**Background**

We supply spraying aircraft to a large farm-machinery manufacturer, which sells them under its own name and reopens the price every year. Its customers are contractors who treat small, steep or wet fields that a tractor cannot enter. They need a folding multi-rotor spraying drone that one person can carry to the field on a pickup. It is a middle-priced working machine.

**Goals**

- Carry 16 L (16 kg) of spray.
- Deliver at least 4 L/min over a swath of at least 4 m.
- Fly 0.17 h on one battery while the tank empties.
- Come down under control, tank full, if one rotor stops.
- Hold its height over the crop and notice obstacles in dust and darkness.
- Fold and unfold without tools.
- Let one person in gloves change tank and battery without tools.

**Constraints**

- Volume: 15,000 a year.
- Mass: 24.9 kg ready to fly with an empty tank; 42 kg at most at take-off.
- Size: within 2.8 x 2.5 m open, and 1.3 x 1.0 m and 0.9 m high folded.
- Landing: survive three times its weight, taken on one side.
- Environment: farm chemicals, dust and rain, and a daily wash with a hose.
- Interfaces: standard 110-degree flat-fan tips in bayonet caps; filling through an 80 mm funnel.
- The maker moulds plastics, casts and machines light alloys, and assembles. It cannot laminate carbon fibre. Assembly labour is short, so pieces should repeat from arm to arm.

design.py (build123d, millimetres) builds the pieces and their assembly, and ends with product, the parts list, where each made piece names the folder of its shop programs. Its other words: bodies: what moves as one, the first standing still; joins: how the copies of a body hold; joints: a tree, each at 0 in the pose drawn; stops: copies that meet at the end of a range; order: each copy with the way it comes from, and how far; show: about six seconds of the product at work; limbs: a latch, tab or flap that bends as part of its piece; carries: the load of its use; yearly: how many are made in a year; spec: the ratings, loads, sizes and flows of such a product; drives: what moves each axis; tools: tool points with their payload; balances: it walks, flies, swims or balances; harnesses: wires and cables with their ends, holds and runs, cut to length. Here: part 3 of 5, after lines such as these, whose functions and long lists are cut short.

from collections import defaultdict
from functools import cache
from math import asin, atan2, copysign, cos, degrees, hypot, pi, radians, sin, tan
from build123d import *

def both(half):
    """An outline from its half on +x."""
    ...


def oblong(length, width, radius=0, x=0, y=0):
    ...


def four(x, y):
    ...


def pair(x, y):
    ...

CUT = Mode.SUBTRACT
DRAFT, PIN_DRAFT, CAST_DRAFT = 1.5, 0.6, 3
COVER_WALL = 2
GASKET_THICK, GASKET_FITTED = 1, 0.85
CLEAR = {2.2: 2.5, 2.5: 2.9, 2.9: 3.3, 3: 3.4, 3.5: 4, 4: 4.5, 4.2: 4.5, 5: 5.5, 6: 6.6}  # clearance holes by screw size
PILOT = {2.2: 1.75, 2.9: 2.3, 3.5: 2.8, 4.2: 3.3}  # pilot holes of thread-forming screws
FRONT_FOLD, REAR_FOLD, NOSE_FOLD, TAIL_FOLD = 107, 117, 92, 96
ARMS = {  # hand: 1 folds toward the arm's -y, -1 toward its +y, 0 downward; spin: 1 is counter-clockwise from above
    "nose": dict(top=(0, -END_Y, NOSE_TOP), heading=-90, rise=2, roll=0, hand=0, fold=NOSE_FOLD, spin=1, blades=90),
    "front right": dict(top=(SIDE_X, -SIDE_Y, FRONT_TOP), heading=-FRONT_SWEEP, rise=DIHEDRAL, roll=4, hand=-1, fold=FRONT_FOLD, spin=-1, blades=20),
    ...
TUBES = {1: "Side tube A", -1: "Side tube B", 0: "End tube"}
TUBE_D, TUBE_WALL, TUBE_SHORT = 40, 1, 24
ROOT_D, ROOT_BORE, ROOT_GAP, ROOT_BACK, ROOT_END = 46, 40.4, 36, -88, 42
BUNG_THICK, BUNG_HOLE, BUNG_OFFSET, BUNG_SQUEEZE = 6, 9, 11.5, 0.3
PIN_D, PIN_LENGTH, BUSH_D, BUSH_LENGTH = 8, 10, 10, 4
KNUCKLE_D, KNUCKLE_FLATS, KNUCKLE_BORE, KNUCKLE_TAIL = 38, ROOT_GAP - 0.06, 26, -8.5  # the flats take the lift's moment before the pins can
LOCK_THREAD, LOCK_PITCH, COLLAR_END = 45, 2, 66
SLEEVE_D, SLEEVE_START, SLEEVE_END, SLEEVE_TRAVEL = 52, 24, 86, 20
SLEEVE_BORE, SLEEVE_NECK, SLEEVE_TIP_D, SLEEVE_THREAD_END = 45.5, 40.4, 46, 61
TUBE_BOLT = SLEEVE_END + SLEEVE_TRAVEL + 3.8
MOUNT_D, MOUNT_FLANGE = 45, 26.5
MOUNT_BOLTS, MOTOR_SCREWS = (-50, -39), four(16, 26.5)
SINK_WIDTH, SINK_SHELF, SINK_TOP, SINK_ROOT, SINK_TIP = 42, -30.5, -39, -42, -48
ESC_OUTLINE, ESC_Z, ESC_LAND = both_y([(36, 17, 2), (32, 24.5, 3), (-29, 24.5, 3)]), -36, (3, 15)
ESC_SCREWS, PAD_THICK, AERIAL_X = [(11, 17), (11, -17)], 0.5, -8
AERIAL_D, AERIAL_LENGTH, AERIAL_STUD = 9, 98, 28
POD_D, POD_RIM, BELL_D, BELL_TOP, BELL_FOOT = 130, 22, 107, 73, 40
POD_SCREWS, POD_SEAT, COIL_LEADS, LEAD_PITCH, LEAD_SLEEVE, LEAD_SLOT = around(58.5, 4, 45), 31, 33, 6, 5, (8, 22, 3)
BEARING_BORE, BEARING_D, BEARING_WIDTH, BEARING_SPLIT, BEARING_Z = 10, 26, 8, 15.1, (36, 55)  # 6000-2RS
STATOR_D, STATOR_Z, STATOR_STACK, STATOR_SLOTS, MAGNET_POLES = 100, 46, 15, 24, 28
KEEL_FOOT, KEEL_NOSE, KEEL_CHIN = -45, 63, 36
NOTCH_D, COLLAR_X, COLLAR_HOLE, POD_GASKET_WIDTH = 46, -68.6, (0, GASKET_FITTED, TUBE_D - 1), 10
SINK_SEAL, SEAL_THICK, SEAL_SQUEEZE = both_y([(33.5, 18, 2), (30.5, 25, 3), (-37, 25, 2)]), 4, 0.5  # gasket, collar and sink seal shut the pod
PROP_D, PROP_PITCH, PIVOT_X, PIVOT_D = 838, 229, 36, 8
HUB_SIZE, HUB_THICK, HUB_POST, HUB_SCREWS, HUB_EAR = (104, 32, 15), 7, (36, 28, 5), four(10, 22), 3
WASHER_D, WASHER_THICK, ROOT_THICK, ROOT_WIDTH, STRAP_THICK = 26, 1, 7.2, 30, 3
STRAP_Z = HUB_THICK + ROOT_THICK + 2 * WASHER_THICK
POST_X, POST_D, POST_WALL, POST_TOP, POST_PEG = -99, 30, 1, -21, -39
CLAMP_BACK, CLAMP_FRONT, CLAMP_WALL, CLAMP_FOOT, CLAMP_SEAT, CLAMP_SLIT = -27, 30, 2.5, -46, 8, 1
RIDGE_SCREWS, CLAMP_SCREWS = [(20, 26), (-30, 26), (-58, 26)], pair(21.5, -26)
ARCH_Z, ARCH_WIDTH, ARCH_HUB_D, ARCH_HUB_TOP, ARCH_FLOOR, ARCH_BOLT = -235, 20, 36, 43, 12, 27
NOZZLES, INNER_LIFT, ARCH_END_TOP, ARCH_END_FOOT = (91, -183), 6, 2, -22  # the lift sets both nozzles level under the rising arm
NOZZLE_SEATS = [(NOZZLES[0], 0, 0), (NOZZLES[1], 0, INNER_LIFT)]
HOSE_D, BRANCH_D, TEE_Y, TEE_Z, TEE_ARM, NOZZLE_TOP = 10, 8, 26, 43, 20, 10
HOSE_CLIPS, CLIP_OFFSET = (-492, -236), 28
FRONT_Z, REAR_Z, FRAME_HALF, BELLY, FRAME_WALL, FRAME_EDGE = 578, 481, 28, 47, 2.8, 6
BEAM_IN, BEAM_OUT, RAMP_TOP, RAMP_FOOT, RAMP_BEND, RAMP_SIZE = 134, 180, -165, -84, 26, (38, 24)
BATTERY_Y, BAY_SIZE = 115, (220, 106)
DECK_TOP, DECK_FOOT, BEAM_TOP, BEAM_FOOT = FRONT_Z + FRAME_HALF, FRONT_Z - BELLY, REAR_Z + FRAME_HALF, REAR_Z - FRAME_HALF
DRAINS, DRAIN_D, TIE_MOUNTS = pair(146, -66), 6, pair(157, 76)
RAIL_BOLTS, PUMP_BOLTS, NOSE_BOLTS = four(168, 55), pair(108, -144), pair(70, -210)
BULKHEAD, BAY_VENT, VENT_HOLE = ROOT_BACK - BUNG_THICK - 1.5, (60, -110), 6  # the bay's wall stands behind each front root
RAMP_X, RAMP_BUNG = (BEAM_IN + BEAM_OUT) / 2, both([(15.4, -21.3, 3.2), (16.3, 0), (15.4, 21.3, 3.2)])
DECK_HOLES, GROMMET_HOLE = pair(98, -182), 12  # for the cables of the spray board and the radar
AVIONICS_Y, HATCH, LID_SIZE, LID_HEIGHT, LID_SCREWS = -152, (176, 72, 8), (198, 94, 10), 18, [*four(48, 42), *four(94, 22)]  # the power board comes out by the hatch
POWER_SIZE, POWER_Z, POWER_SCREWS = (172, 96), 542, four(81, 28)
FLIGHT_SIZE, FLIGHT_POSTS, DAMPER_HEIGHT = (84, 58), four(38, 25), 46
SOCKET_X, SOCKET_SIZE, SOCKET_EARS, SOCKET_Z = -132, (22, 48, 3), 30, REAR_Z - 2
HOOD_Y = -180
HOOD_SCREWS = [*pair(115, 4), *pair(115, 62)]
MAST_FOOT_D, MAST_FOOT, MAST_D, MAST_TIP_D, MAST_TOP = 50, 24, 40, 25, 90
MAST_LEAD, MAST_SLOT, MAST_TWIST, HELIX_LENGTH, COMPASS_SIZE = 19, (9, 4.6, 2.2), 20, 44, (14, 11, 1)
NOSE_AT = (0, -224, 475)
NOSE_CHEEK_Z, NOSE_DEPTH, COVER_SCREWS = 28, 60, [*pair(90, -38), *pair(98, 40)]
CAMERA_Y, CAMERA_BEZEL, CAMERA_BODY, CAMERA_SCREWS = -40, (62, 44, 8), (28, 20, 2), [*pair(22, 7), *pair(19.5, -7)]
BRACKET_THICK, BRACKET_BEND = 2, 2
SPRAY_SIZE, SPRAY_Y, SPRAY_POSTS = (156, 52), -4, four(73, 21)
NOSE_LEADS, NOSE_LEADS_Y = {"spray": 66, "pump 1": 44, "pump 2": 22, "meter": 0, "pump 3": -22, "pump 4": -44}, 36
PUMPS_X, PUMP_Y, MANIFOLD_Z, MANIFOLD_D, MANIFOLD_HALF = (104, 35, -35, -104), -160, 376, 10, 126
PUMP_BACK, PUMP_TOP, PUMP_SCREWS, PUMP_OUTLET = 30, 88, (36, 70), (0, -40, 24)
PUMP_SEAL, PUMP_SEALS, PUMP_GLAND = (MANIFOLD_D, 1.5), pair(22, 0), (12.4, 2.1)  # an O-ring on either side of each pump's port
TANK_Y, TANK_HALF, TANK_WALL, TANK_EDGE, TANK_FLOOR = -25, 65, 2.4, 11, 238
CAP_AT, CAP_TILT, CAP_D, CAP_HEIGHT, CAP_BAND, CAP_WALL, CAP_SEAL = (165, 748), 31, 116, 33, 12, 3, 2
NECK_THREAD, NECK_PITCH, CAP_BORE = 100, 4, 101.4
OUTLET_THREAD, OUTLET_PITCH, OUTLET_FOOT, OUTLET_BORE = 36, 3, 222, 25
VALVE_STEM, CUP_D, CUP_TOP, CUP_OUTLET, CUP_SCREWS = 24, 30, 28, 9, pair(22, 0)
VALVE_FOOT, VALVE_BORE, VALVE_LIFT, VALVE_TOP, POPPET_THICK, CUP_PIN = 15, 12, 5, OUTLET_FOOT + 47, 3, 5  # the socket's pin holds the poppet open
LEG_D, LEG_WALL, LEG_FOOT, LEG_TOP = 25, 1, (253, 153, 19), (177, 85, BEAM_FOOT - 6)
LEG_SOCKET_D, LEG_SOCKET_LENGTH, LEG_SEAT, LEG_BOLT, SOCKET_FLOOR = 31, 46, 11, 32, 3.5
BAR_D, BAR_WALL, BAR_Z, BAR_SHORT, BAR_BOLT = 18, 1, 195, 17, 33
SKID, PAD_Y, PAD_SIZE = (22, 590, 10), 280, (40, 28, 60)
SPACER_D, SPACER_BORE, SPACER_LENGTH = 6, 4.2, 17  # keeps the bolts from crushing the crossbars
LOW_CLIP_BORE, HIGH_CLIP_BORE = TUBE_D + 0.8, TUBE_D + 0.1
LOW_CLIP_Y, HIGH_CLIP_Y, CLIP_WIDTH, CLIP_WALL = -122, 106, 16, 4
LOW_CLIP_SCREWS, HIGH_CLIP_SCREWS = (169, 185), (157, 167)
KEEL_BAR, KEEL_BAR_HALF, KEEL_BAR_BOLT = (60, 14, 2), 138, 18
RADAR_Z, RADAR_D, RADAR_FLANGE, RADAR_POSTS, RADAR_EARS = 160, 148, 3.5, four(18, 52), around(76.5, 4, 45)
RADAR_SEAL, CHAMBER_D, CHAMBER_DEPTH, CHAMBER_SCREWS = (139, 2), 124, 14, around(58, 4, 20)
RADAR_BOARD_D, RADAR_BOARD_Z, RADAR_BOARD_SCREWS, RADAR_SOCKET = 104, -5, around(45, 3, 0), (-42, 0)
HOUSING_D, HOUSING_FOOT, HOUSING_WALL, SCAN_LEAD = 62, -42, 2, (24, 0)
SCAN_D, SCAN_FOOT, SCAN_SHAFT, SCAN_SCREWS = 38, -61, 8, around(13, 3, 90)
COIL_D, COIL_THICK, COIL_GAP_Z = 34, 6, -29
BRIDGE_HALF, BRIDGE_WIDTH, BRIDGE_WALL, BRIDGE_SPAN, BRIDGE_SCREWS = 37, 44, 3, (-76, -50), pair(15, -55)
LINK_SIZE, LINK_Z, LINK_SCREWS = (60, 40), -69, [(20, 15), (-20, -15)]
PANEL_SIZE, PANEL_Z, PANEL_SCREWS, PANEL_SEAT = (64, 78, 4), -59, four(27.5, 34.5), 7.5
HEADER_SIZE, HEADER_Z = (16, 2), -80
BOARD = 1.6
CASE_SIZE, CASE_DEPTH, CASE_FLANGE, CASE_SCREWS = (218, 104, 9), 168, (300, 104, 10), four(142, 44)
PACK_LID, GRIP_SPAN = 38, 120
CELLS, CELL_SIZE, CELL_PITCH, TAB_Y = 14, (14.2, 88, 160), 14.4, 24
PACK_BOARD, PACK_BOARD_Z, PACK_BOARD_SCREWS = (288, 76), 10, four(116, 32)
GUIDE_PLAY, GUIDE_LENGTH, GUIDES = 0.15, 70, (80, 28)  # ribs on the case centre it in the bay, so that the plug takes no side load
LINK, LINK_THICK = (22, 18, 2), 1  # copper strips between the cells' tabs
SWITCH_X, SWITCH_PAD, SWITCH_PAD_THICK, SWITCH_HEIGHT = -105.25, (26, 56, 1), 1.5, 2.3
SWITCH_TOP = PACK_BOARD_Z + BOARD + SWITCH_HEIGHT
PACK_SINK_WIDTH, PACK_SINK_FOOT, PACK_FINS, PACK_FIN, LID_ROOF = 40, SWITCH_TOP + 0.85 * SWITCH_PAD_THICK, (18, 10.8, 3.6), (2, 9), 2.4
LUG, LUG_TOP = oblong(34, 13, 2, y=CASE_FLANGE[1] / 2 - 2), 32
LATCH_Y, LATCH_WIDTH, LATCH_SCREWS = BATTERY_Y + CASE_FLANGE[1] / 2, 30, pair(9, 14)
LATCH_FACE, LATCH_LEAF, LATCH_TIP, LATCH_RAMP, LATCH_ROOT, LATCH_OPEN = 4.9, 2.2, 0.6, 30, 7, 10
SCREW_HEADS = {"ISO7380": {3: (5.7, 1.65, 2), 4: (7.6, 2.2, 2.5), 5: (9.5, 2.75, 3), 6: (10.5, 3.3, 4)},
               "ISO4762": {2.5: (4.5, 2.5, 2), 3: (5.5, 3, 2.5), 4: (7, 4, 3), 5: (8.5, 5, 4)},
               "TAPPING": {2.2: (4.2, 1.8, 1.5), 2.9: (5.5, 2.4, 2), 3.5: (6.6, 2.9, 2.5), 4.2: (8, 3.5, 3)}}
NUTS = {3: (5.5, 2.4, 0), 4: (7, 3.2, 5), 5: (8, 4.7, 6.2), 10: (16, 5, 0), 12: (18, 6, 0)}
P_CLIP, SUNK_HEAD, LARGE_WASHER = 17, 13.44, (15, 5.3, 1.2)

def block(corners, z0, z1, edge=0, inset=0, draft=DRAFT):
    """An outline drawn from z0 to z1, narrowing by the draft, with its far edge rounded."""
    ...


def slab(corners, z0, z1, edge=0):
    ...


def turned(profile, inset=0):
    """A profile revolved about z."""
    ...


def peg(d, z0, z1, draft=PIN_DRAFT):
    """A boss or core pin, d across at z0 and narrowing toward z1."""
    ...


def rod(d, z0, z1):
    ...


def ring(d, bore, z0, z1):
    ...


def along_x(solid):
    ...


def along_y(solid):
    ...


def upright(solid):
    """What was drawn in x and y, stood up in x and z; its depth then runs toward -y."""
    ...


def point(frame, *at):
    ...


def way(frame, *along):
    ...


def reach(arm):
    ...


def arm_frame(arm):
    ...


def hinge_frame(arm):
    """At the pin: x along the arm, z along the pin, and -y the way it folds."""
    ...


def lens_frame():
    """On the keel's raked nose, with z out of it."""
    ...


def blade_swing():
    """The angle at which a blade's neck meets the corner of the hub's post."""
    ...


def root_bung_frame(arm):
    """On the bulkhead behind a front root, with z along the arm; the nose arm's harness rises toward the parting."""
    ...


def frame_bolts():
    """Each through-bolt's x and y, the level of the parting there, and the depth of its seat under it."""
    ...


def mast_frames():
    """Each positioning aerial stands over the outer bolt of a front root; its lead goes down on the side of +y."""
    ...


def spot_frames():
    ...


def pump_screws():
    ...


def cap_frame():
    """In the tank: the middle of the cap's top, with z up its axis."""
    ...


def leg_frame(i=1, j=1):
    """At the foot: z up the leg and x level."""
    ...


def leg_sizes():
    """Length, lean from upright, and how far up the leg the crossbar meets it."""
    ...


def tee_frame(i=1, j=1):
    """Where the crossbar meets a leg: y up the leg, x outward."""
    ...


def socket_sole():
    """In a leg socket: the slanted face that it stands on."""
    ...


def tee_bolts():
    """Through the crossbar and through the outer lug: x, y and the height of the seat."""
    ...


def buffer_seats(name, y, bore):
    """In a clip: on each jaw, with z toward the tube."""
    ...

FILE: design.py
def make_scan_rotor():
    r, shaft = SCAN_D / 2, SCAN_SHAFT / 2
    with BuildPart() as rotor:
        add(turned([(2.5, SCAN_FOOT), (r, SCAN_FOOT), (r, HOUSING_FOOT - 6), (r - 2.5, HOUSING_FOOT - 6), (r - 2.5, SCAN_FOOT + 4), (shaft, SCAN_FOOT + 4), (shaft, HOUSING_FOOT + 0.05), (shaft + 1.5, HOUSING_FOOT + 0.05),
                    (shaft + 1.5, COIL_GAP_Z - 0.5 - COIL_THICK), (shaft, COIL_GAP_Z - 0.5 - COIL_THICK), (shaft, COIL_GAP_Z - 3), (2.5, COIL_GAP_Z - 3)]))
        with Locations(*SCAN_SCREWS):
            add(rod(2.5, SCAN_FOOT, SCAN_FOOT + 4), mode=CUT)
    return rotor.part


def make_fixed_coil():
    with BuildPart() as coil:
        add(rod(COIL_D, COIL_GAP_Z + 0.5, COIL_GAP_Z + 0.5 + COIL_THICK))
        add(rod(14, COIL_GAP_Z + 0.5, RADAR_BOARD_Z - BOARD))
    return coil.part


def make_turning_coil():
    with BuildPart() as coil:
        add(rod(COIL_D, COIL_GAP_Z - 0.5 - COIL_THICK, COIL_GAP_Z - 0.5))
        add(rod(SCAN_SHAFT + 0.06, COIL_GAP_Z - 0.5 - COIL_THICK, COIL_GAP_Z - 2.5), mode=CUT)
    return coil.part


def bridge_section():
    (low, high), inner, under, land = BRIDGE_SPAN, BRIDGE_HALF - BRIDGE_WALL, SCAN_FOOT - BRIDGE_WALL, LINK_SCREWS[0][0]
    return both([(land - 2.6, under, 0.5), (land - 2.6, LINK_Z, 0.5), (land + 2.6, LINK_Z, 0.5), (land + 2.6, under, 0.5), (inner, under, 1), (inner, low, 0.5), (BRIDGE_HALF, low, 0.5),
                 (BRIDGE_HALF, high, 0.5), (inner, high, 0.5), (inner, SCAN_FOOT, 1)])


def make_radar_bridge():
    with BuildPart() as bridge:
        add(upright(slab(bridge_section(), -BRIDGE_WIDTH / 2, BRIDGE_WIDTH / 2)))
        for at, d in (((0, 0), 6), *((at, CLEAR[2.5]) for at in SCAN_SCREWS), *((at, 2.5) for at in LINK_SCREWS)):
            with Locations(at):
                add(rod(d, LINK_Z, SCAN_FOOT), mode=CUT)
        add([Pos(0, y, z) * along_x(rod(3, -BRIDGE_HALF, BRIDGE_HALF)) for y, z in BRIDGE_SCREWS], mode=CUT)
    return bridge.part


def make_radar_plate():
    """A ribbed carrier for one board; z runs outward from the bridge."""
    web, screws = 3, [(x, z - PANEL_Z) for x, z in BRIDGE_SCREWS]
    with BuildPart() as plate:
        add(block(oblong(*PANEL_SIZE), web, PANEL_SEAT, draft=CAST_DRAFT))
        add(block(oblong(*PANEL_SIZE), PANEL_SEAT, web + 2, inset=2.2, draft=CAST_DRAFT), mode=CUT)
        with Locations(*[Pos(x, y) * Rot(0, 0, 35 if x > 0 else -35) for y in (-28, -18, -8, 17, 27) for x in (17, -17)]):
            add(block(oblong(20, 2, 0.8), web, 0.4, draft=5))
        with Locations(*screws):
            add(peg(8, web, 0, CAST_DRAFT))
            add(peg(CLEAR[3], 0, web + 2, -2), mode=CUT)
        with Locations(*PANEL_SCREWS):
            add(peg(6.6, web + 2, PANEL_SEAT, CAST_DRAFT))
            add(peg(PILOT[2.9] + 0.2, PANEL_SEAT, web, 2), mode=CUT)
        add(block(oblong(HEADER_SIZE[0] + 2, 5, 1, y=HEADER_Z - PANEL_Z), web + 2, web, draft=CAST_DRAFT), mode=CUT)
    return plate.part


def make_board_header():
    """An angled header from the link board, under the bridge's flange, to the back of an upright board."""
    with BuildPart() as header:
        x, half, top = LINK_SIZE[0] / 2 - 3, HEADER_SIZE[1] / 2, LINK_Z - BOARD
        add(upright(slab([(x - half, top), (x - half, HEADER_Z - half, 2), (BRIDGE_HALF + PANEL_SEAT, HEADER_Z - half), (BRIDGE_HALF + PANEL_SEAT, HEADER_Z + half), (x + half, HEADER_Z + half), (x + half, top)],
                         -HEADER_SIZE[0] / 2, HEADER_SIZE[0] / 2)))
    return header.part


# ---------------------------------------------------------------- battery
def make_battery_case():
    length, width = (size - 2 * GUIDE_PLAY + 2 * (FRAME_HALF + 2.5) * tan(radians(0.8)) for size in BAY_SIZE)
    ribs = [oblong(3.4, width, x=side * GUIDES[0]) for side in (1, -1)] + [oblong(length, 3.4, y=side * GUIDES[1]) for side in (1, -1)]
    with BuildPart() as case:
        add(block(oblong(*CASE_SIZE), 2.5, -CASE_DEPTH, 5, draft=0.8))
        add([block(rib, 2.5, -GUIDE_LENGTH, draft=0.8) for rib in ribs])
        add([block(plan, 2.5, 0, draft=0.8) for plan in (oblong(*CASE_FLANGE), LUG)])
        add(block(oblong(*CASE_SIZE), 2.5, COVER_WALL - CASE_DEPTH, 3, inset=2.2, draft=0.8), mode=CUT)
        with Locations(*PACK_BOARD_SCREWS):
            add(peg(6.4, 2.5, PACK_BOARD_Z))
            add(peg(PILOT[2.9], PACK_BOARD_Z, 1.5), mode=CUT)
        with Locations(*CASE_SCREWS):
            add(peg(7, 2.5, 14))
            add(peg(PILOT[3.5], 14, 2), mode=CUT)
        add(block(oblong(*SOCKET_SIZE, x=SOCKET_X), 2.5, 0, inset=-0.4), mode=CUT)
    return case.part


def make_battery_lid():
    with BuildPart() as lid:
        add(block(oblong(*CASE_FLANGE), 2.5, PACK_LID, 7))
        add(block(LUG, 2.5, LUG_TOP))
        add(block(LUG, 2.5, LUG_TOP - LID_ROOF, inset=COVER_WALL), mode=CUT)
        add(block(oblong(*CASE_FLANGE), 2.5, PACK_LID - LID_ROOF, 5, inset=COVER_WALL), mode=CUT)
        add([Pos(x, y) * peg(12, 14, PACK_LID, -1) & block(oblong(*CASE_FLANGE), 2.5, PACK_LID - 1, 6, inset=1) for x, y in CASE_SCREWS])
        with Locations(*CASE_SCREWS):
            add(peg(7.2, 16, PACK_LID, -1), mode=CUT)
            add(peg(CLEAR[3.5], 14, 16), mode=CUT)
        with Locations(*pair(GRIP_SPAN / 2, 0)):
            add(block(oblong(1.4, CASE_FLANGE[1] - 10), PACK_LID - 1.5, PACK_LID - 6, draft=1))
            add(peg(10, PACK_LID - 1, PACK_LID - 6))
            add(peg(CLEAR[4], PACK_LID, PACK_LID - 6, -1), mode=CUT)
        add(block(oblong(PACK_SINK_WIDTH, SWITCH_PAD[1], x=SWITCH_X), PACK_LID - LID_ROOF, PACK_LID, inset=-0.02, draft=-PIN_DRAFT), mode=CUT)
        with Locations((0, 30)):
            add(peg(12.2, PACK_LID - 3, PACK_LID, -1), mode=CUT)  # power button
    return lid.part


def make_cell():
    (thick, width, high), tab = CELL_SIZE, CASE_DEPTH - COVER_WALL + PACK_BOARD_Z - LINK_THICK
    with BuildPart() as cell:
        add(slab(oblong(thick, width, 3), 0, high))
        with Locations((0, TAB_Y), (0, -TAB_Y)):
            add(slab(oblong(0.6, 16), high, tab))
            add(slab(oblong(6, 16), tab - 0.6, tab))
    return cell.part


def make_cell_link():
    with BuildPart() as link:
        add(slab(oblong(*LINK), 0, LINK_THICK))
    return link.part


def pack_sink_section():
    """A foot on the switches, a web, and a finned plate that lies flush in the lid."""
    foot, plate, under, (fin, high) = SWITCH_PAD[0] / 2, PACK_SINK_WIDTH / 2, PACK_LID - LID_ROOF, PACK_FIN
    fins = [c for x in PACK_FINS for c in ((x + fin / 2, PACK_LID, 0.5), (x + fin / 2, PACK_LID + high, 0.8), (x - fin / 2, PACK_LID + high, 0.8), (x - fin / 2, PACK_LID, 0.5))]
    return both([(foot, PACK_SINK_FOOT, 0.5), (foot, PACK_SINK_FOOT + 3, 0.5), (2, PACK_SINK_FOOT + 3, 2), (2, under, 2), (plate, under, 0.4), (plate, PACK_LID, 0.4), *fins])


def make_pack_heat_sink():
    with BuildPart() as sink:
        add(upright(slab(pack_sink_section(), -SWITCH_PAD[1] / 2, SWITCH_PAD[1] / 2)))
    return sink.part


def make_switch_pad():
    with BuildPart() as pad:
        add(slab(oblong(*SWITCH_PAD), 0, SWITCH_PAD_THICK))
    return pad.part


def make_battery_latch(drilled=True):
    """A leaf on a foot. The pack's weight clicks its hook over the lid's lug, and 20 N on the thumb tab frees it."""
    face, back, hook = LATCH_FACE, LATCH_FACE + LATCH_LEAF, LUG_TOP + 0.1
    ramp = hook + 1 + (face - LATCH_TIP) / tan(radians(LATCH_RAMP))
    side = [(face, 0), (24, 0), (24, CLIP_WALL, 1), (back, CLIP_WALL, 2.5), (back, 44, 4), (back + 3, 52, 0.8), (face + 3.2, 52.8, 0.8), (face, 44.4, 4), (face, ramp, 2),
            (LATCH_TIP, hook + 1, 0.5), (LATCH_TIP, hook), (face, hook, 0.5)]
    with BuildPart() as latch:
        add([block(side, 0, half * LATCH_WIDTH / 2, draft=PIN_DRAFT) for half in (1, -1)])
        if drilled:
            with Locations(*[(aft, 0, across) for across, aft in LATCH_SCREWS]):
                add(along_y(rod(CLEAR[3.5], -1, CLIP_WALL + 1)), mode=CUT)
    return latch.part


def connector_blades(play=0):
    return [slab(oblong(12 + play, 2 + play, y=y), -14 - play, 0) for _, y in PLUG_BLADES[1]]


def make_battery_plug():
    with BuildPart() as plug:
        add(slab(oblong(*SOCKET_SIZE), 0, PACK_BOARD_Z))
        add(connector_blades())
    return plug.part


def make_battery_socket():
    foot = SOCKET_Z - BEAM_TOP
    with BuildPart() as socket:
        add(slab(oblong(*SOCKET_SIZE), foot, 0))
        add(slab(oblong(12, 2 * SOCKET_EARS + 10, 4), foot, foot + 3))
        add(connector_blades(0.1), mode=CUT)
        with Locations(*PLUG_BLADES[1]):
            add(block(oblong(14, 4), 0, -2, draft=30), mode=CUT)  # lead-ins
        with Locations((0, SOCKET_EARS), (0, -SOCKET_EARS)):
            Hole(CLEAR[3.5] / 2)
    return socket.part


def make_battery_grip():
    half = GRIP_SPAN / 2
    with BuildPart() as grip:
        add(upright(slab(both([(half - 6, 50, 6), (half - 6, 0), (half + 6, 0), (half + 6, 58, 12)]), -9, 9)))
        with Locations(*pair(half, 0)):
            add(rod(4, 0, 9), mode=CUT)
    return grip.part


# ---------------------------------------------------------------- boards and small bought parts
# Plated holes for heavy leads: the row's middle, their places in it, diameter
ESC_LEADS = (23, 0), [(0, 8.5), (0, 0), (0, -8.5)], 2.8
PACK_LEADS, PLUG_BLADES = ((-73, -4), [(0, 7), (0, -7)], 5.5), ((SOCKET_X, 0), [(0, 17), (0, 10), (0, 0), (0, -10), (0, -17)], 3.6)


def board(corners, holes, d=3.2, plated=()):
    with BuildPart() as card:
        add(slab(corners, 0, BOARD) if corners else rod(RADAR_BOARD_D, 0, BOARD))
        with Locations(*holes):
            Hole(d / 2)
        for middle, row, lead_d in plated:
            with Locations(middle), Locations(*row):
                Hole(lead_d / 2)
    return card.part


def make_speed_controller():
    return board(ESC_OUTLINE, [*ESC_SCREWS, (AERIAL_X, 0)], plated=[ESC_LEADS])


def make_power_board():
    return board(oblong(*POWER_SIZE, 4), POWER_SCREWS + FLIGHT_POSTS, plated=[PACK_LEADS])


def make_flight_controller():
    return board(oblong(*FLIGHT_SIZE, 3), FLIGHT_POSTS)


def make_spray_board():
    return board(oblong(*SPRAY_SIZE, 3), SPRAY_POSTS)


def make_battery_board():
    return board(oblong(*PACK_BOARD, 3), PACK_BOARD_SCREWS, plated=[PLUG_BLADES])


def make_radar_base_board():
    return board(None, RADAR_BOARD_SCREWS)


def make_radar_link_board():
    return board(oblong(*LINK_SIZE, 3), [(x, -y) for x, y in LINK_SCREWS], 2.7)


def make_radar_antenna_board():
    return board(oblong(*PANEL_SIZE), PANEL_SCREWS)


def make_radar_processor_board():
    return board(oblong(*PANEL_SIZE), PANEL_SCREWS)


def make_round(*profile):
    with BuildPart() as part:
        add(turned(profile))
    return part.part


def make_ring(d, bore, length):
    return make_round((bore / 2, 0), (d / 2, 0), (d / 2, length), (bore / 2, length))


def make_o_ring(bore, cord):
    with BuildPart() as seal:
        Torus((bore + cord) / 2, cord / 2)
    return seal.part


def make_vent(wall):
    r = VENT_HOLE / 2
    return make_round((0.8, -wall - 2), (r - 0.4, -wall - 2), (r + 0.4, -wall), (r, -wall), (r, 0), (6, 0), (5, 7, 2), (0.8, 7))


def make_grommet(wall):
    """Its membrane stretches tight round the lead."""
    r = GROMMET_HOLE / 2
    return make_round((3.2, -1.5), (r, -1.5), (r + 0.8, 0), (r, 0), (r, wall), (r + 2, wall), (r + 2, wall + 1.5), (3.2, wall + 1.5), (2, wall / 2))

def make_screw(standard, d, length):
    """ISO 7380 button head, ISO 4762 cap head, or a pan-head thread-forming screw."""
    head, high, key = SCREW_HEADS[standard][d]
    tip = [(0.3, -length), (d / 2, 0.8 * d - length)] if standard == "TAPPING" else [(0.38 * d, -length), (d / 2, 0.12 * d - length)]
    crown = [(head / 2, 0.15 * high), (0.42 * head, high, 1.1 * high)] if standard == "ISO7380" else [(head / 2, high, 0.1 * d if standard == "ISO4762" else 0.5 * high)]
    with BuildPart() as screw:
        add(turned([(0, -length), *tip, (d / 2, 0), (head / 2, 0), *crown, (0, high)]))
        with BuildSketch(Plane.XY.offset(high)):
            RegularPolygon(key / 2, 6, major_radius=False)
        extrude(amount=-0.55 * high, mode=CUT)
    return screw.part


def make_blade_bolt():
    shoulder = STRAP_Z + STRAP_THICK - HUB_THICK - 0.2
    with BuildPart() as bolt:
        add(turned([(0, 0.3 - shoulder - HUB_THICK), (3, 0.3 - shoulder - HUB_THICK), (3, -shoulder), (PIVOT_D / 2, -shoulder), (PIVOT_D / 2, 0), (7, 0), (7, 3.5, 1.5), (0, 3.5)]))
        with BuildSketch(Plane.XY.offset(3.5)):
            RegularPolygon(2, 6, major_radius=False)
        extrude(amount=-3, mode=CUT)
    return bolt.part


def make_nut(d):
    flats, high, collar = NUTS[d]
    with BuildPart() as nut:
        with BuildSketch():
            RegularPolygon(flats / 2, 6, major_radius=False)
        extrude(amount=high)
        if collar:
            add(peg(flats - 0.5, high, collar, 15))
        Hole(d / 2)
    return nut.part


def make_p_clip(d):
    """Its screw is at the origin, and the loop lies along y beside it."""
    with BuildPart() as clip:
        add(slab(oblong(P_CLIP + 4, 9, 1, x=P_CLIP / 2 - 2), 0, 1.2))
        add(Pos(P_CLIP, 0, d / 2 + 1.3) * along_y(ring(d + 2.4, d + 0.2, -4.5, 4.5)))
        Hole(CLEAR[5] / 2)
    return clip.part


# ---------------------------------------------------------------- places, joints and order of assembly
places, bodies = defaultdict(list), defaultdict(list, frame=[])
order, joins, joints, stops, drives, limbs = [], [], [], [], [], []
OVER, UP, DOWN = Rot(180, 0, 0), (0, 0, 1), (0, 0, -1)
UNLOCKED = SLEEVE_TRAVEL / LOCK_PITCH * 360


def place(piece, frame, body):
    places[piece].append(frame)
    bodies[body].append(f"{piece}-{len(places[piece])}")
    return bodies[body][-1]


def fit(steps, piece, frames, body="frame", come=UP, travel=40, join=None):
    """Places one copy or a list of them, as one step from the way `come` in the piece's own frame."""
    many = frames if isinstance(frames, list) else [frames]
    names = [place(piece, frame, body) for frame in many]
    first = not any("put" in step for step in steps)
    steps.append({"put": names} if first else {"put": names, "from": way(many[0], *come), "travel": travel})
    joins.extend([name, *join] for name in names if join)
    return names if many is frames else names[0]


def fit_group(steps, name, group, come, travel):
    steps += [{"group": name, "steps": group}, {"put": ["@" + name], "from": come, "travel": travel}]


def at(frame, spots, z, turn=Location()):
    return [frame * Pos(x, y, z) * turn for x, y in spots]


def copy_at(piece, frame):
    return f"{piece}-{1 + [(at.position - frame.position).length < 0.01 for at in places[piece]].index(True)}"


def placed(piece, part):
    return [frame * part for frame in places[piece]]


def joint(name, kind, on, moves, frame, axis=UP, **more):
    joints.append({"name": name, "type": kind, "on": on, "moves": moves, "at": point(frame, 0, 0, 0), "axis": way(frame, *axis), **more})


def stowed_rotor(name):
    """Both blades swung to one side, and the rotor turned so that they lie clear while the arm folds."""
    arm = ARMS[name]
    toward = 180 - 22 * arm["hand"]
    return {f"{name} rotor": toward - 90 - arm["blades"], f"{name} blade 1": 90, f"{name} blade 2": -90}


def before_folding(name):
    """What moves before an arm folds; a front arm also waits for the rear arm on its side."""
    rear = name.replace("front", "rear")
    first = {**before_folding(rear), f"{rear} fold": REAR_FOLD} if rear != name else {}
    return {**first, **stowed_rotor(name), f"{name} lock": UNLOCKED}


def build_motor(name, frame):
    steps, bell_steps, arm, rotor = [], [], f"{name} arm", f"{name} rotor"
    base = fit(steps, "Motor base", frame, arm)
    fit(steps, "Pod gasket", frame * Pos(0, 0, POD_RIM - GASKET_THICK), arm, DOWN, join=(base, "glue"))
    inners = []
    for z, come in zip(BEARING_Z, (DOWN, UP)):
        outer = fit(steps, "Bearing outer ring", frame * Pos(0, 0, z), arm, come, join=(base, "glue"))  # a push fit with retaining compound
        inners.append(place("Bearing inner ring", frame * Pos(0, 0, z), rotor))
        steps[-1]["put"] = [outer, inners[-1]]
        if come == DOWN:
            fit(steps, "Bearing spacer", frame * Pos(0, 0, z + BEARING_WIDTH), rotor)
    fit(steps, "Lead grommet", frame * Pos(COIL_LEADS, 0), arm, join=(base, "press"))
    stator = fit(steps, "Stator", frame, arm, join=(base, "glue"))
    bell = fit(bell_steps, "Motor bell", frame * Rot(0, 0, ARMS[name]["blades"]), rotor)
    magnets = fit(bell_steps, "Magnet ring", frame, rotor, DOWN, join=(bell, "glue"))
    shaft = fit(bell_steps, "Motor shaft", frame, rotor, travel=50, join=(bell, "press"))
    joins.extend([inner, shaft, "press"] for inner in inners)
    fit_group(steps, f"{name} bell", bell_steps, way(frame, *UP), 60)
    fit(steps, "Retaining washer", frame * Pos(0, 0, BEARING_Z[0]) * OVER, rotor)
    fit(steps, "Button screw M5x10", frame * Pos(0, 0, BEARING_Z[0] - LARGE_WASHER[2]) * OVER, rotor, join=(shaft, "glue"))  # thread-locked; it carries the lift
    joint(rotor, "hinge", arm, rotor, frame * Pos(0, 0, STATOR_Z))
    drives.append({"joint": rotor, "by": [stator, magnets], "rated": 5, "peak": 7, "speed": 3300 * 6})  # 75 rpm/V: 0.127 N m an amp, 40 A
    return steps


def tube_bung_frame(arm):
    return arm_frame(arm) * Pos(-TUBE_SHORT - BUNG_THICK, 0) * Plane.YZ.location


def ramp_bung_frame(side):
    return Pos(side * RAMP_X, RAMP_TOP, FRONT_Z) * Plane.XZ.location


def build_hinge(name):
    """Root and knuckle, bedded in the lower shell's saddles."""
    body, hinge, steps = f"{name} arm", hinge_frame(ARMS[name]), []
    knuckle = fit(steps, "Red knuckle" if "rear" in name else "Knuckle", hinge, body)
    for side in (hinge, hinge * OVER):
        fit(steps, "Hinge bush", side * Pos(0, 0, KNUCKLE_FLATS / 2 - 0.2 - BUSH_LENGTH), body, join=(knuckle, "press"))
    root = fit(steps, "Red arm root" if "rear" in name else "Arm root", hinge, come=(0, 1, 0), travel=60)
    for side in (hinge, hinge * OVER):
        fit(steps, "Hinge pin", side * Pos(0, 0, ROOT_D / 2 - 0.2 - PIN_LENGTH), join=(root, "press"))
    fit_group(order, f"{name} hinge", steps, UP, 90)
    joins.append([root, "Lower shell-1", "glue"])
    return knuckle, root


def build_tube(steps, name, knuckle, root):
    arm, body, hinge = ARMS[name], f"{name} arm", hinge_frame(ARMS[name])
    tube = fit(steps, TUBES[arm["hand"]], arm_frame(arm), body, (1, 0, 0), 70, (knuckle, "glue"))
    sleeve = fit(steps, "Lock sleeve", hinge, f"{name} sleeve", (1, 0, 0), reach(arm))
    bolt = fit(steps, "Button screw M4x45", hinge * Pos(TUBE_BOLT, 0, TUBE_D / 2), body, travel=55)
    fit(steps, "Lock nut M4", hinge * Pos(TUBE_BOLT, 0, -TUBE_D / 2) * Rot(180, 0, 90), body)
    joint(f"{name} fold", "hinge", "frame", body, hinge, DOWN, range=[0, arm["fold"]], after=before_folding(name), holds_by=[sleeve, root])  # open; folded, a side arm lies in its clip and an end arm hangs
    joint(f"{name} lock", "screw", body, f"{name} sleeve", hinge * Pos(SLEEVE_THREAD_END, 0), (1, 0, 0), pitch=LOCK_PITCH, range=[0, UNLOCKED])
    side = 1 if "right" in name else 2
    rest = [tube, f"High clip-{side}"] if "front" in name else [tube, f"Low clip-{side}"] if "rear" in name else [knuckle, "Lower shell-1"]
    stops.extend([{"joint": f"{name} fold", "at": 0, "between": [knuckle, root]}, {"joint": f"{name} fold", "at": arm["fold"], "between": rest},
                  {"joint": f"{name} lock", "at": 0, "between": [sleeve, root]}, {"joint": f"{name} lock", "at": UNLOCKED, "between": [sleeve, bolt]}])
    return tube


def hose_clip_frames(arm):
    """They carry the hose on the side away from the fold; on a rear arm the inner one carries it underneath."""
    return [arm_frame(arm) * Pos(x, 0) * Rot(arm["hand"] * turn, 0, 0) for x, turn in zip(HOSE_CLIPS, (70, 98) if arm["top"][1] < 0 else (0, 78))]


def arch_frame(arm):
    return arm_frame(arm) * Pos(POST_X, 0, ARCH_Z)


def hose_tee_frame(arm):
    return arch_frame(arm) * Rot(0, 0, 90 - 90 * arm["hand"]) * Pos(0, TEE_Y, TEE_Z)


def elbow_frame(arm, seat):
    """On a nozzle's top, turned toward the tee."""
    return arch_frame(arm) * Pos(seat) * Pos(0, 0, NOZZLE_TOP) * Rot(0, 0, degrees(atan2(TEE_Y * arm["hand"], -0.7 * seat[0])))


def build_boom(steps, name, tube):
    arm, body, boom = ARMS[name], f"{name} arm", []
    post_at, arch_at, tee_at = arm_frame(arm) * Pos(POST_X, 0), arch_frame(arm), hose_tee_frame(arm)
    fit(boom, "Boom arch", arch_at, body)
    post = fit(boom, "Boom post", post_at, body)
    fit(boom, "Hose tee", tee_at, body, (0, 1, 0))
    bolt_at = tee_at * Pos(0, 0, ARCH_BOLT - TEE_Z) * Rot(-90, 0, 0)
    fit(boom, "Cap screw M4x50", bolt_at, body, travel=60)
    fit(boom, "Lock nut M4", bolt_at * Pos(0, 0, 0.22 - TEE_Y - ARCH_HUB_D / 2) * OVER, body)
    nozzles = [arch_at * Pos(seat) * Rot(0, 0, 90 - 90 * arm["hand"]) for seat in NOZZLE_SEATS]
    for piece in ("Nozzle body", "Nozzle tip", "Nozzle cap"):
        fit(boom, piece, nozzles, body, DOWN, 50)
    fit(boom, "Thin nut M12", [frame * Pos(0, 0, ARCH_END_TOP) for frame in nozzles], body)
    for seat, nozzle in zip(NOZZLE_SEATS, nozzles):
        fit(boom, "Hose elbow", elbow_frame(arm, seat), body, join=(copy_at("Nozzle body", nozzle), "press"))  # held by a push-in collet and sealed by its O-ring
    clamp_at = post_at * Plane.XZ.location
    fit(steps, "Boom clamp back", clamp_at, body, DOWN)
    fit_group(steps, f"{name} boom", boom, way(clamp_at, *UP), 60)
    front = fit(steps, "Boom clamp", clamp_at, body, join=(post, "clamp"))
    joins.append([front, tube, "clamp"])
    fit(steps, "Tapping screw 2.9x16", at(clamp_at, RIDGE_SCREWS + CLAMP_SCREWS, CLAMP_SEAT), body)
    fit(steps, "Blade rest", post_at, body, join=(front, "glue"))


def build_arm(steps, name, knuckle, root):
    """Tube and mount are drawn over the harness, which plugs into the speed controller: an arm is changed with the frame shut."""
    arm, body, frame, control = ARMS[name], f"{name} arm", arm_frame(ARMS[name]), []
    tube = build_tube(steps, name, knuckle, root)
    if arm["hand"]:
        fit(steps, "Hose clip", hose_clip_frames(arm), body, (1, 0, 0), 520, (tube, "clamp"))  # the clips snap shut round tube and hose; they are drawn as closed rings
    fit(steps, "Pod collar", frame * Pos(COLLAR_X, 0, -GASKET_FITTED) * Plane.YZ.location, body, travel=60, join=(tube, "press"))
    fit(steps, "Tube bung", tube_bung_frame(arm), body, join=(tube, "press"))
    fit(steps, "Motor mount", frame, body, (1, 0, 0), 50, (tube, "glue"))
    fit_group(steps, f"{name} motor", build_motor(name, frame), way(frame, *UP), 40)
    fit(steps, "Cap screw M4x10", at(frame, MOTOR_SCREWS, MOUNT_FLANGE, OVER), body, travel=70, join=(copy_at("Motor base", frame), "glue"))  # thread-locked
    sink = fit(control, "Heat sink", frame, body)
    fit(control, "Sink seal", frame * Pos(0, 0, KEEL_FOOT + COVER_WALL - GASKET_FITTED - SEAL_SQUEEZE), body, DOWN, join=(sink, "glue"))
    fit(control, "Thermal pad", frame * Pos(0, 0, ESC_Z - PAD_THICK), body)
    fit(control, "Speed controller", frame * Pos(0, 0, ESC_Z), body)
    fit(control, "Button screw M3x8", at(frame, ESC_SCREWS, ESC_Z + BOARD), body)
    if "front" in name:
        fit(control, "Rod aerial", frame * Pos(AERIAL_X, 0, SINK_TIP), body, DOWN)
    else:
        fit(control, "Blanking screw", frame * Pos(AERIAL_X, 0, SINK_TIP) * OVER, body)
    fit_group(steps, f"{name} controller", control, way(frame, *DOWN), 40)
    fit(steps, "Cap screw M4x60", at(frame, [(x, 0) for x in MOUNT_BOLTS], SINK_SHELF, OVER), body, travel=80, join=(copy_at("Motor mount", frame), "glue"))  # thread-locked


def close_pod(name):
    frame, body = arm_frame(ARMS[name]), f"{name} arm"
    pod = frame * Pos(0, 0, -GASKET_FITTED)
    shell = fit(order, "Pod shell", pod, body, DOWN, 85 + AERIAL_LENGTH)
    fit(order, "Tapping screw 2.9x16", at(frame, POD_SCREWS, POD_SEAT), body, travel=70)
    fit(order, "Lamp lens", pod * lens_frame(), body, join=(shell, "glue"))
    if ARMS[name]["hand"]:
        build_boom(order, name, copy_at(TUBES[ARMS[name]["hand"]], frame))


def build_propeller(name):
    arm, rotor = ARMS[name], f"{name} rotor"
    frame = arm_frame(arm) * Pos(0, 0, BELL_TOP) * Rot(0, 0, arm["blades"])
    hub = fit(order, "Blade hub", frame, rotor)
    fit(order, "Button screw M3x8", at(frame, HUB_SCREWS, HUB_EAR), rotor, join=(copy_at("Motor bell", arm_frame(arm)), "glue"))  # thread-locked
    washers = fit(order, "Blade washer", at(frame, pair(PIVOT_X, 0), HUB_THICK), rotor)
    for k, washer in enumerate(washers):
        pivot, body = frame * Rot(0, 0, 180 * k) * Pos(PIVOT_X, 0, HUB_THICK + WASHER_THICK + ROOT_THICK / 2), f"{name} blade {k + 1}"
        wing = fit(order, "Blade CCW" if arm["spin"] > 0 else "Blade CW", pivot, body)
        joint(body, "hinge", rotor, body, pivot, range=[-blade_swing(), blade_swing()], holds_by=[washer, wing])
        stops.extend({"joint": body, "at": end, "between": [wing, hub]} for end in joints[-1]["range"])
    fit(order, "Blade washer", at(frame, pair(PIVOT_X, 0), STRAP_Z - WASHER_THICK), rotor)
    fit(order, "Blade strap", frame * Pos(0, 0, STRAP_Z), rotor)
    fit(order, "Blade bolt", at(frame, pair(PIVOT_X, 0), STRAP_Z + STRAP_THICK), rotor, join=(hub, "glue"))  # thread-locked


HOME, AVIONICS, PACK = Location(), Pos(0, AVIONICS_Y), Pos(0, BATTERY_Y, BEAM_TOP)
NOSE, RADAR, TANK_AT = Pos(*NOSE_AT) * Plane.XZ.location, Pos(0, 0, RADAR_Z), Pos(0, TANK_Y)
COVER, LATCH = NOSE * Pos(0, 0, GASKET_FITTED), Pos(0, LATCH_Y, BEAM_TOP) * Plane.YZ.location
FLIGHT_Z, CUP_Z, HELIX_FOOT = POWER_Z + BOARD + DAMPER_HEIGHT, BAR_Z - BAR_D / 2, MAST_TOP - COVER_WALL - HELIX_LENGTH
RAMP_BUNGS = {1: "Right ramp bung", -1: "Left ramp bung"}


def build_frame():
    fit(order, "Lower shell", HOME)
    fit(order, "Grommet", at(HOME, DECK_HOLES, DECK_FOOT), travel=60)
    fit(order, "Bay vent", Pos(*BAY_VENT, DECK_FOOT) * OVER, join=("Lower shell-1", "snap"))
    fit(order, "Tie mount", at(HOME, TIE_MOUNTS, BEAM_FOOT + FRAME_WALL), join=("Lower shell-1", "glue"))
    power = []
    fit(power, "Power board", AVIONICS * Pos(0, 0, POWER_Z))
    fit(power, "Damper post", at(AVIONICS, FLIGHT_POSTS, POWER_Z + BOARD))
    fit(power, "Nut M3", at(AVIONICS, FLIGHT_POSTS, POWER_Z, OVER))
    fit_group(order, "power", power, UP, 60)
    fit(order, "Tapping screw 2.9x9.5", at(AVIONICS, POWER_SCREWS, POWER_Z + BOARD), travel=60)
    fit(order, "Battery socket", PACK * Pos(SOCKET_X, 0))
    fit(order, "Tapping screw 3.5x13", at(Pos(SOCKET_X, BATTERY_Y), [(0, SOCKET_EARS), (0, -SOCKET_EARS)], SOCKET_Z + 3), travel=50)
    for side, piece in RAMP_BUNGS.items():
        fit(order, piece, ramp_bung_frame(side), come=(0, 1, 0), join=("Lower shell-1", "glue"))
    for frame in (root_bung_frame(arm) for arm in ARMS.values() if arm["top"][1] < 0):
        fit(order, "Root bung", frame, come=way(frame.inverse(), *UP), join=("Lower shell-1", "glue"))
    hinges = {name: build_hinge(name) for name in ARMS}
    fit(order, "Flight controller", AVIONICS * Pos(0, 0, FLIGHT_Z))
    fit(order, "Button screw M3x8", at(AVIONICS, FLIGHT_POSTS, FLIGHT_Z + BOARD))
    fit(order, "Upper shell", HOME, travel=200, join=("Lower shell-1", "glue"))  # along rims, ramps and bulkhead
    bolts = [(x, y, level) for x, y, level, depth in frame_bolts() if depth == BELLY]
    lifted = [point(mast, 0, 0, 0)[:2] for mast in mast_frames()]  # the front arms' lift pulls hardest on these two
    fit(order, "Frame washer", at(HOME, lifted, DECK_TOP))
    fit(order, "Cap screw M5x85", [Pos(x, y, level + FRAME_HALF + LARGE_WASHER[2] * any(hypot(x - a, y - b) < 1 for a, b in lifted)) for x, y, level in bolts], travel=120)
    fit(order, "Lock nut M5", [Pos(x, y, level - BELLY) * OVER for x, y, level in bolts if (x, y) not in PUMP_BOLTS + NOSE_BOLTS])
    for name, hinge in hinges.items():
        build_arm(order, name, *hinge)
        close_pod(name)
    for foot, mast in zip(fit(order, "Mast foot", mast_frames(), join=("Upper shell-1", "glue")), mast_frames()):
        top = []
        radome = fit(top, "Mast radome", mast)
        aerial = fit(top, "Helix aerial", mast * Pos(0, 0, MAST_TOP - COVER_WALL), come=DOWN, travel=80, join=(radome, "glue"))
        if mast.position.X > 0:  # as far as can be from the pack's leads
            fit(top, "Compass", mast * Pos(0, 0, HELIX_FOOT), come=DOWN, join=(aerial, "glue"))
        fit_group(order, radome.lower(), top, UP, 40)
        joins.append([radome, foot, "glue"])


def fit_clips(steps, piece, arm, y, bore, come):
    frames = [Pos(0, y) * Rot(0, 0, turn) * Plane.XZ.location for turn in (0, 180)]
    for clip, frame in zip(fit(steps, piece, frames, come=come, travel=15), frames):
        for seat in buffer_seats(arm, y, bore):
            fit(steps, "Clip buffer", frame * seat, travel=12, join=(clip, "snap"))


def build_gear():
    gear, (length, _, _), sole = [], leg_sizes(), socket_sole()
    for i in (1, -1):
        rail = Pos(i * LEG_TOP[0], 0, BEAM_FOOT)
        ends = {"rail": [], "skid": []}
        fit(ends["rail"], "Gear rail", rail)
        skid = fit(ends["skid"], "Skid", Pos(i * LEG_FOOT[0], 0, LEG_FOOT[2]))
        for j in (1, -1):
            fit(ends["skid"], "Skid pad", Pos(i * LEG_FOOT[0], j * (PAD_Y - PAD_SIZE[2] / 2), PAD_SIZE[1] / 2) * Rot(-90 * j, 0, 0), travel=60, join=(skid, "glue"))
        gear.append(ends)
    trestles = {}
    for j in (1, -1):
        steps = trestles[j] = []
        fit(steps, "Crossbar", Pos(0, tee_frame(1, j).position.Y, BAR_Z) * Rot(0, 0, 90 - 90 * j))
        for i in (1, -1):
            tee, leg = tee_frame(i, j), leg_frame(i, j)
            fit(steps, "Gear tee back", tee, come=DOWN)
            tube = fit(steps, "Leg", leg, come=way(leg.inverse() * tee, *UP))
            fit(steps, "Gear tee", tee)
            for screw, (x, y, seat) in zip(("Button screw M4x35", "Button screw M4x16"), tee_bolts()):
                bolt = tee * Pos(x, y) * (HOME if way(tee, *UP)[1] < 0 else OVER)
                fit(steps, screw, bolt * Pos(0, 0, seat))
                fit(steps, "Lock nut M4", bolt * OVER * Pos(0, 0, seat))
            for end in (leg, leg * Pos(0, 0, length) * OVER):
                fit(steps, "Leg socket", end, come=DOWN, travel=50, join=(tube, "glue"))  # bedded in epoxy, which fills the socket's draft
                fit(steps, "Button screw M4x40", end * Pos(LEG_SOCKET_D / 2 - 0.27, 0, LEG_BOLT) * Rot(0, 90, 0), travel=50)
                fit(steps, "Lock nut M4", end * Pos(0.27 - LEG_SOCKET_D / 2, 0, LEG_BOLT) * Rot(0, -90, 0))
    steps = []
    fit(steps, "Radar bracket", Pos(0, 0, CUP_Z))
    fit(steps, "Tank socket", TANK_AT * Pos(0, 0, CUP_Z))
    fit(steps, "Button screw M4x10", at(TANK_AT, CUP_SCREWS, CUP_Z + 3))
    fit(steps, "Lock nut M4", at(TANK_AT, CUP_SCREWS, CUP_Z - KEEL_BAR[2], OVER))
    for j, trestle in trestles.items():
        fit_group(steps, "rear trestle" if j > 0 else "front trestle", trestle, (0, j, 0), 80)
    bolts = four(KEEL_BAR_BOLT, tee_frame().position.Y)
    floor = BAR_Z - ((BAR_D / 2 - BAR_WALL) ** 2 - (SPACER_D / 2) ** 2) ** 0.5
    fit(steps, "Spacer", at(HOME, bolts, floor))
    fit(steps, "Button screw M4x30", at(HOME, bolts, floor + SPACER_LENGTH))
    fit(steps, "Lock nut M4", at(HOME, bolts, CUP_Z - KEEL_BAR[2], OVER))
    for side, ends in zip(("right", "left"), gear):
        fit_group(steps, f"{side} skid", ends["skid"], DOWN, 30)
        steps.append({**ends["rail"][0], "from": UP, "travel": 30})
    fit(steps, "Button screw M6x20", at(HOME, four(*LEG_FOOT[:2]), LEG_FOOT[2] - SKID[2], OVER))
    fit(steps, "Countersunk screw M6x16", at(HOME, four(*LEG_TOP[:2]), BEAM_FOOT))
    fit_group(steps, "radar", build_radar(), DOWN, 40)
    fit(steps, "Tapping screw 4.2x13", at(HOME, RADAR_POSTS, CUP_Z))
    fit_clips(steps, "Low clip", "rear right", LOW_CLIP_Y, LOW_CLIP_BORE, (0, -1, 0))
    fit(steps, "Button screw M4x10", at(HOME, [p for x in LOW_CLIP_SCREWS for p in pair(x, LOW_CLIP_Y)], LEG_TOP[2] - CLIP_WALL, OVER), travel=14)
    fit_group(order, "landing gear", steps, DOWN, 60)
    fit(order, "Cap screw M5x70", at(HOME, RAIL_BOLTS, BEAM_TOP), travel=90)
    fit(order, "P clip", [Pos(x, y, LEG_TOP[2]) * Rot(180, 0, 180 * (x > 0)) for x, y in RAIL_BOLTS], travel=25)
    fit(order, "Lock nut M5", at(HOME, RAIL_BOLTS, LEG_TOP[2] - 1.2, OVER), travel=25)
    fit_clips(order, "High clip", "front right", HIGH_CLIP_Y, HIGH_CLIP_BORE, (0, 1, 0))
    fit(order, "Tapping screw 3.5x13", at(HOME, [p for x in HIGH_CLIP_SCREWS for p in pair(x, HIGH_CLIP_Y)], BEAM_TOP + CLIP_WALL))


def build_radar():
    steps, head, rotor = [], [], []
    fit(steps, "Radar base", RADAR)
    card = []
    base_board = fit(card, "Radar base board", RADAR * Pos(0, 0, RADAR_BOARD_Z) * OVER)
    fit(card, "Radar socket", RADAR * Pos(*RADAR_SOCKET, RADAR_BOARD_Z), join=(base_board, "solder"))
    fit(card, "Socket seal", RADAR * Pos(*RADAR_SOCKET, 0.42))
    fit(card, "Fixed coil", RADAR, come=DOWN, join=(base_board, "solder"))
    fit_group(steps, "radar base board", card, DOWN, 50)
    fit(steps, "Panel nut M10", RADAR * Pos(*RADAR_SOCKET, RADAR_FLANGE))
    fit(steps, "Tapping screw 2.9x6.5", at(RADAR, RADAR_BOARD_SCREWS, RADAR_BOARD_Z - BOARD, OVER))
    fit(head, "Radar housing", RADAR)
    stator, bell = fit(head, "Scan stator", RADAR, come=DOWN), place("Scan rotor", RADAR, "radar")
    head[-1]["put"] = [stator, bell]
    fit(head, "Cap screw M2.5x6", at(RADAR, SCAN_SCREWS, HOUSING_FOOT + HOUSING_WALL))
    fit(head, "Turning coil", RADAR, "radar", join=(bell, "glue"))
    fit(head, "Radar bridge", RADAR, "radar", DOWN)
    fit(head, "Cap screw M2.5x6", at(RADAR, SCAN_SCREWS, SCAN_FOOT - BRIDGE_WALL, OVER), "radar")
    link = fit(rotor, "Radar link board", RADAR * Pos(0, 0, LINK_Z) * OVER, "radar")
    headers = fit(rotor, "Board header", [RADAR, RADAR * Rot(0, 0, 180)], "radar", DOWN, join=(link, "solder"))
    fit_group(head, "radar link", rotor, DOWN, 30)
    fit(head, "Cap screw M2.5x6", at(RADAR, LINK_SCREWS, LINK_Z - BOARD, OVER), "radar")
    for turn, header, piece in zip((0, 180), headers, ("Radar antenna board", "Radar processor board")):
        panel = RADAR * Rot(0, 0, turn) * Pos(BRIDGE_HALF, 0, PANEL_Z) * Plane.YZ.location
        fit(head, "Radar plate", panel, "radar")
        fit(head, "Button screw M3x8", at(panel * Pos(0, -PANEL_Z), BRIDGE_SCREWS, 5), "radar")
        fit(head, piece, panel * Pos(0, 0, PANEL_SEAT), "radar", join=(header, "solder"))
        fit(head, "Tapping screw 2.9x6.5", at(panel, PANEL_SCREWS, PANEL_SEAT + BOARD), "radar")
    fit_group(steps, "radar head", head, DOWN, 40)
    fit(steps, "Tapping screw 2.9x9.5", at(RADAR, CHAMBER_SCREWS, -CHAMBER_DEPTH - HOUSING_WALL, OVER), travel=100)
    fit(steps, "Radar seal", RADAR * Pos(0, 0, 0.75), come=DOWN, travel=120)
    fit(steps, "Radar cover", RADAR, come=DOWN, travel=120)
    fit(steps, "Tapping screw 2.9x13", at(RADAR, RADAR_EARS, RADAR_FLANGE))
    joint("radar", "hinge", "frame", "radar", RADAR * Pos(0, 0, HOUSING_FOOT - 5))
    drives.append({"joint": "radar", "by": [stator, bell], "rated": 0.05, "peak": 0.1, "speed": 900 * 6})
    return steps


def build_pumps():
    steps, pumps, row = [], [], Pos(0, PUMP_Y, MANIFOLD_Z)
    pipe = fit(pumps, "Manifold", row)
    fit(pumps, "Flow meter", row, come=(1, 0, 0), travel=160, join=(pipe, "glue"))
    for x in sorted(PUMPS_X, key=abs):
        name, sealed = f"pump {PUMPS_X.index(x) + 1}", []
        pump, shaft = fit(sealed, "Pump", row * Pos(x, 0)), place("Pump rotor", row * Pos(x, 0), name)
        sealed[-1]["put"] = [pump, shaft]
        for gland, _ in PUMP_SEALS:
            fit(sealed, "Pump seal", row * Pos(x + gland, 0) * Rot(0, copysign(90, gland), 0), travel=15)
        fit_group(pumps, f"sealed {name}", sealed, (copysign(1, x), 0, 0), 140)
        joint(name, "hinge", "frame", name, row * Pos(x, 0, 30))
        drives.append({"joint": name, "by": [pump, shaft], "rated": 0.1, "peak": 0.2, "speed": 3000 * 6})
    for side in (1, -1):
        fit(pumps, "Pipe plug", row * Pos(side * MANIFOLD_HALF, 0) * Rot(0, side * 90, 0), join=(pipe, "glue"))
    bracket = Pos(0, PUMP_Y + PUMP_BACK, DECK_FOOT) * Rot(0, 0, 180) * Plane.XZ.location
    fit(pumps, "Pump bracket", bracket, come=(0, 1, 0), travel=120)
    fit(pumps, "Button screw M4x10", at(bracket, pump_screws()[:-2], BRACKET_THICK))
    fit(pumps, "Button screw M4x10", at(bracket, pump_screws()[-2:], 0, OVER), travel=80)
    fit_group(order, "pumps", pumps, DOWN, 30)
    fit(order, "Lock nut M5", at(HOME, PUMP_BOLTS, DECK_FOOT - BRACKET_THICK, OVER), travel=20)


def build_nose():
    steps, front, posts = [], [], [(x, y + SPRAY_Y) for x, y in SPRAY_POSTS]
    plate = fit(steps, "Nose plate", NOSE)
    fit(steps, "Standoff M3x8", at(NOSE, posts, -BRACKET_THICK), come=DOWN, travel=14, join=(plate, "press"))
    fit(steps, "Clinch nut M3", at(NOSE, COVER_SCREWS, -BRACKET_THICK, OVER), travel=14, join=(plate, "press"))
    fit(steps, "Plate grommet", at(NOSE, [(x, NOSE_LEADS_Y) for x in NOSE_LEADS.values()], -BRACKET_THICK))
    fit(steps, "Spray board", NOSE * Pos(0, SPRAY_Y, 6))
    fit(steps, "Button screw M3x8", at(NOSE, posts, 6 + BOARD))
    fit(steps, "Nose gasket", NOSE, join=(plate, "glue"))
    fit_group(order, "nose plate", steps, DOWN, 20)
    fit(order, "Lock nut M5", at(HOME, NOSE_BOLTS, DECK_FOOT - BRACKET_THICK, OVER), travel=20)
    cover = fit(front, "Nose cover", COVER)
    fit(front, "Spotlight", [COVER * spot for spot in spot_frames()], come=DOWN, travel=70, join=(cover, "glue"))
    fit(front, "Camera", COVER * Pos(0, CAMERA_Y, NOSE_DEPTH), join=(cover, "glue"))  # its bezel is bedded in sealant
    fit(front, "Tapping screw 2.2x9.5", at(COVER * Pos(0, CAMERA_Y), CAMERA_SCREWS, NOSE_DEPTH + 4))
    order.extend([{"group": "nose cover", "steps": front}, {"put": ["@nose cover"], "path": [(0, -14, 0), (0, 0, -8), (0, -40, 0)]}])
    fit(order, "Button screw M3x30", at(COVER, COVER_SCREWS, 22), travel=80)


def build_battery():
    steps, card, top = [], [], []
    case = fit(steps, "Battery case", PACK, "battery")
    manager = fit(card, "Battery board", PACK * Pos(0, 0, PACK_BOARD_Z), "battery")
    fit(card, "Battery plug", PACK * Pos(SOCKET_X, 0), "battery", DOWN, join=(manager, "solder"))
    links = fit(card, "Cell link", at(PACK, link_places(), PACK_BOARD_Z - LINK_THICK), "battery", DOWN, join=(manager, "solder"))
    for k, x in enumerate(cell_places()):  # each cell's tabs are soldered while they can be reached; the stack is then bedded in the case
        cell = fit(card, "Cell", PACK * Pos(x, 0, COVER_WALL - CASE_DEPTH) * Rot(0, 0, 180 * k), "battery", DOWN, join=(links[k], "solder"))
        joins.extend([[cell, links[k + 1], "solder"], [cell, case, "glue"]])
    fit_group(steps, "battery board", card, UP, 200)
    fit(steps, "Tapping screw 2.9x9.5", at(PACK, PACK_BOARD_SCREWS, PACK_BOARD_Z + BOARD), "battery")
    lid = fit(top, "Battery lid", PACK, "battery")
    fit(top, "Battery grip", PACK * Pos(0, 0, PACK_LID), "battery")
    fit(top, "Button screw M4x14", at(PACK, pair(GRIP_SPAN / 2, 0), PACK_LID - 6, OVER), "battery", travel=50)
    fit(top, "Power button", PACK * Pos(0, 30, PACK_LID), "battery")
    fit(top, "Thin nut M12", PACK * Pos(0, 30, PACK_LID - LID_ROOF) * OVER, "battery")
    sink = fit(top, "Pack heat sink", PACK * Pos(SWITCH_X, 0), "battery", join=(lid, "glue"))
    fit(top, "Switch pad", PACK * Pos(SWITCH_X, 0, SWITCH_TOP), "battery", DOWN, join=(sink, "glue"))
    fit_group(steps, "battery lid", top, UP, 40)
    joins.append([lid, case, "glue"])  # a bead of sealant round the rim
    fit(steps, "Tapping screw 3.5x13", at(PACK, CASE_SCREWS, 16), "battery")
    latch = fit(order, "Battery latch", LATCH, come=(0, 1, 0))
    fit(order, "Tapping screw 3.5x13", at(Pos(0, LATCH_Y), LATCH_SCREWS, BEAM_TOP + CLIP_WALL), travel=60)
    fit_group(order, "battery", steps, UP, 200)
    limbs.append({"name": "battery latch", "of": latch, "box": [(0, LATCH_ROOT, -LATCH_WIDTH), (14, 60, LATCH_WIDTH)], "at": point(LATCH, LATCH_FACE + LATCH_LEAF / 2, LATCH_ROOT, 0), "axis": way(LATCH, *DOWN), "range": [0, LATCH_OPEN]})
    joint("battery", "slide", "frame", "battery", PACK, range=[0, 200], after={"battery latch": LATCH_OPEN}, holds_by="hand", comes_out=True)  # latched when home; unlatched, it is lifted out by its grip
    stops.append({"joint": "battery", "at": 0, "between": [case, "Upper shell-1"]})


def cell_places():
    return [(k - (CELLS - 1) / 2) * CELL_PITCH for k in range(CELLS)]


def link_places():
    """From the pack's minus to its plus, on alternate sides."""
    return [((k - CELLS / 2) * CELL_PITCH, TAB_Y if k % 2 else -TAB_Y) for k in range(CELLS + 1)]


def build_tank():
    steps, lid, neck = [], [], TANK_AT * cap_frame()
    fit(steps, "Tank", TANK_AT, "tank")
    fit(steps, "Tank valve", TANK_AT, "tank", DOWN, 80)
    steps[-1]["put"] += [place("Valve poppet", TANK_AT, "tank"), place("Valve spring", TANK_AT * Pos(0, 0, OUTLET_FOOT + VALVE_LIFT + POPPET_THICK), "tank")]
    fit(steps, "Stem seal", TANK_AT * Pos(0, 0, CUP_Z + 21.3), "tank", DOWN, 20)
    cap = fit(lid, "Tank cap", neck, "cap")
    fit(lid, "Cap gasket", neck * Pos(0, 0, -CAP_WALL) * OVER, "cap", join=(cap, "press"))
    fit(lid, "Cap vent", neck, "cap", join=(cap, "snap"))
    fit_group(steps, "cap", lid, way(neck, *UP), 50)
    fit_group(order, "tank", steps, UP, 480)
    joint("tank", "slide", "frame", "tank", TANK_AT * Pos(0, 0, BEAM_TOP), range=[0, 480], loose=True)
    joint("cap", "screw", "tank", "cap", neck, pitch=NECK_PITCH, range=[0, 1800], comes_out=True)

def close_deck():
    fit(order, "Lid gasket", AVIONICS * Pos(0, 0, DECK_TOP))
    fit(order, "Avionics lid", AVIONICS * Pos(0, 0, DECK_TOP + GASKET_FITTED))
    fit(order, "Tapping screw 3.5x13", at(AVIONICS, LID_SCREWS, DECK_TOP + GASKET_FITTED + 2))
    fit(order, "Hood", Pos(0, HOOD_Y, DECK_TOP), travel=60)
    fit(order, "Tapping screw 3.5x13", at(Pos(0, HOOD_Y), HOOD_SCREWS, DECK_TOP + COVER_WALL), travel=60)


for build in (build_frame, build_pumps, build_nose, build_gear, close_deck, build_battery, build_tank):
    build()
for arm_name in ARMS:
    build_propeller(arm_name)


# VBAT, 51.8 V, 90 to 105 A in loaded hover: cells > battery board (three 60 A fuses; charge and discharge switches, the latter the stop) > blade plug > pack leads > power board
#   six speed controllers, 15 to 18 A each and 47 A for seconds, a 50 A fuse each, by the arm harnesses; each makes its own 12 V and drives its motor through three phase leads, without brake or encoder
#   VSPRAY, 4 A fuse: the spray board by the spray harness; four pumps with their own drivers, a 1.5 A fuse each, by the pump leads
# +12V, 1 A, from the power board, on its own fuse: the flight controller alone, 0.6 A, by the flight link
# +12V_RADAR, 1 A, from the power board, on its own fuse: the radar base board by the radar cable; from there the scan motor, and the turning boards across the coils
# +12V, 1 A, from the spray board: flow meter, camera and both spotlights by their own leads
# The flight controller sends each speed controller its pulse, and stops the motors by radio command; spray board and radar hang on its CAN bus.
harnesses = []
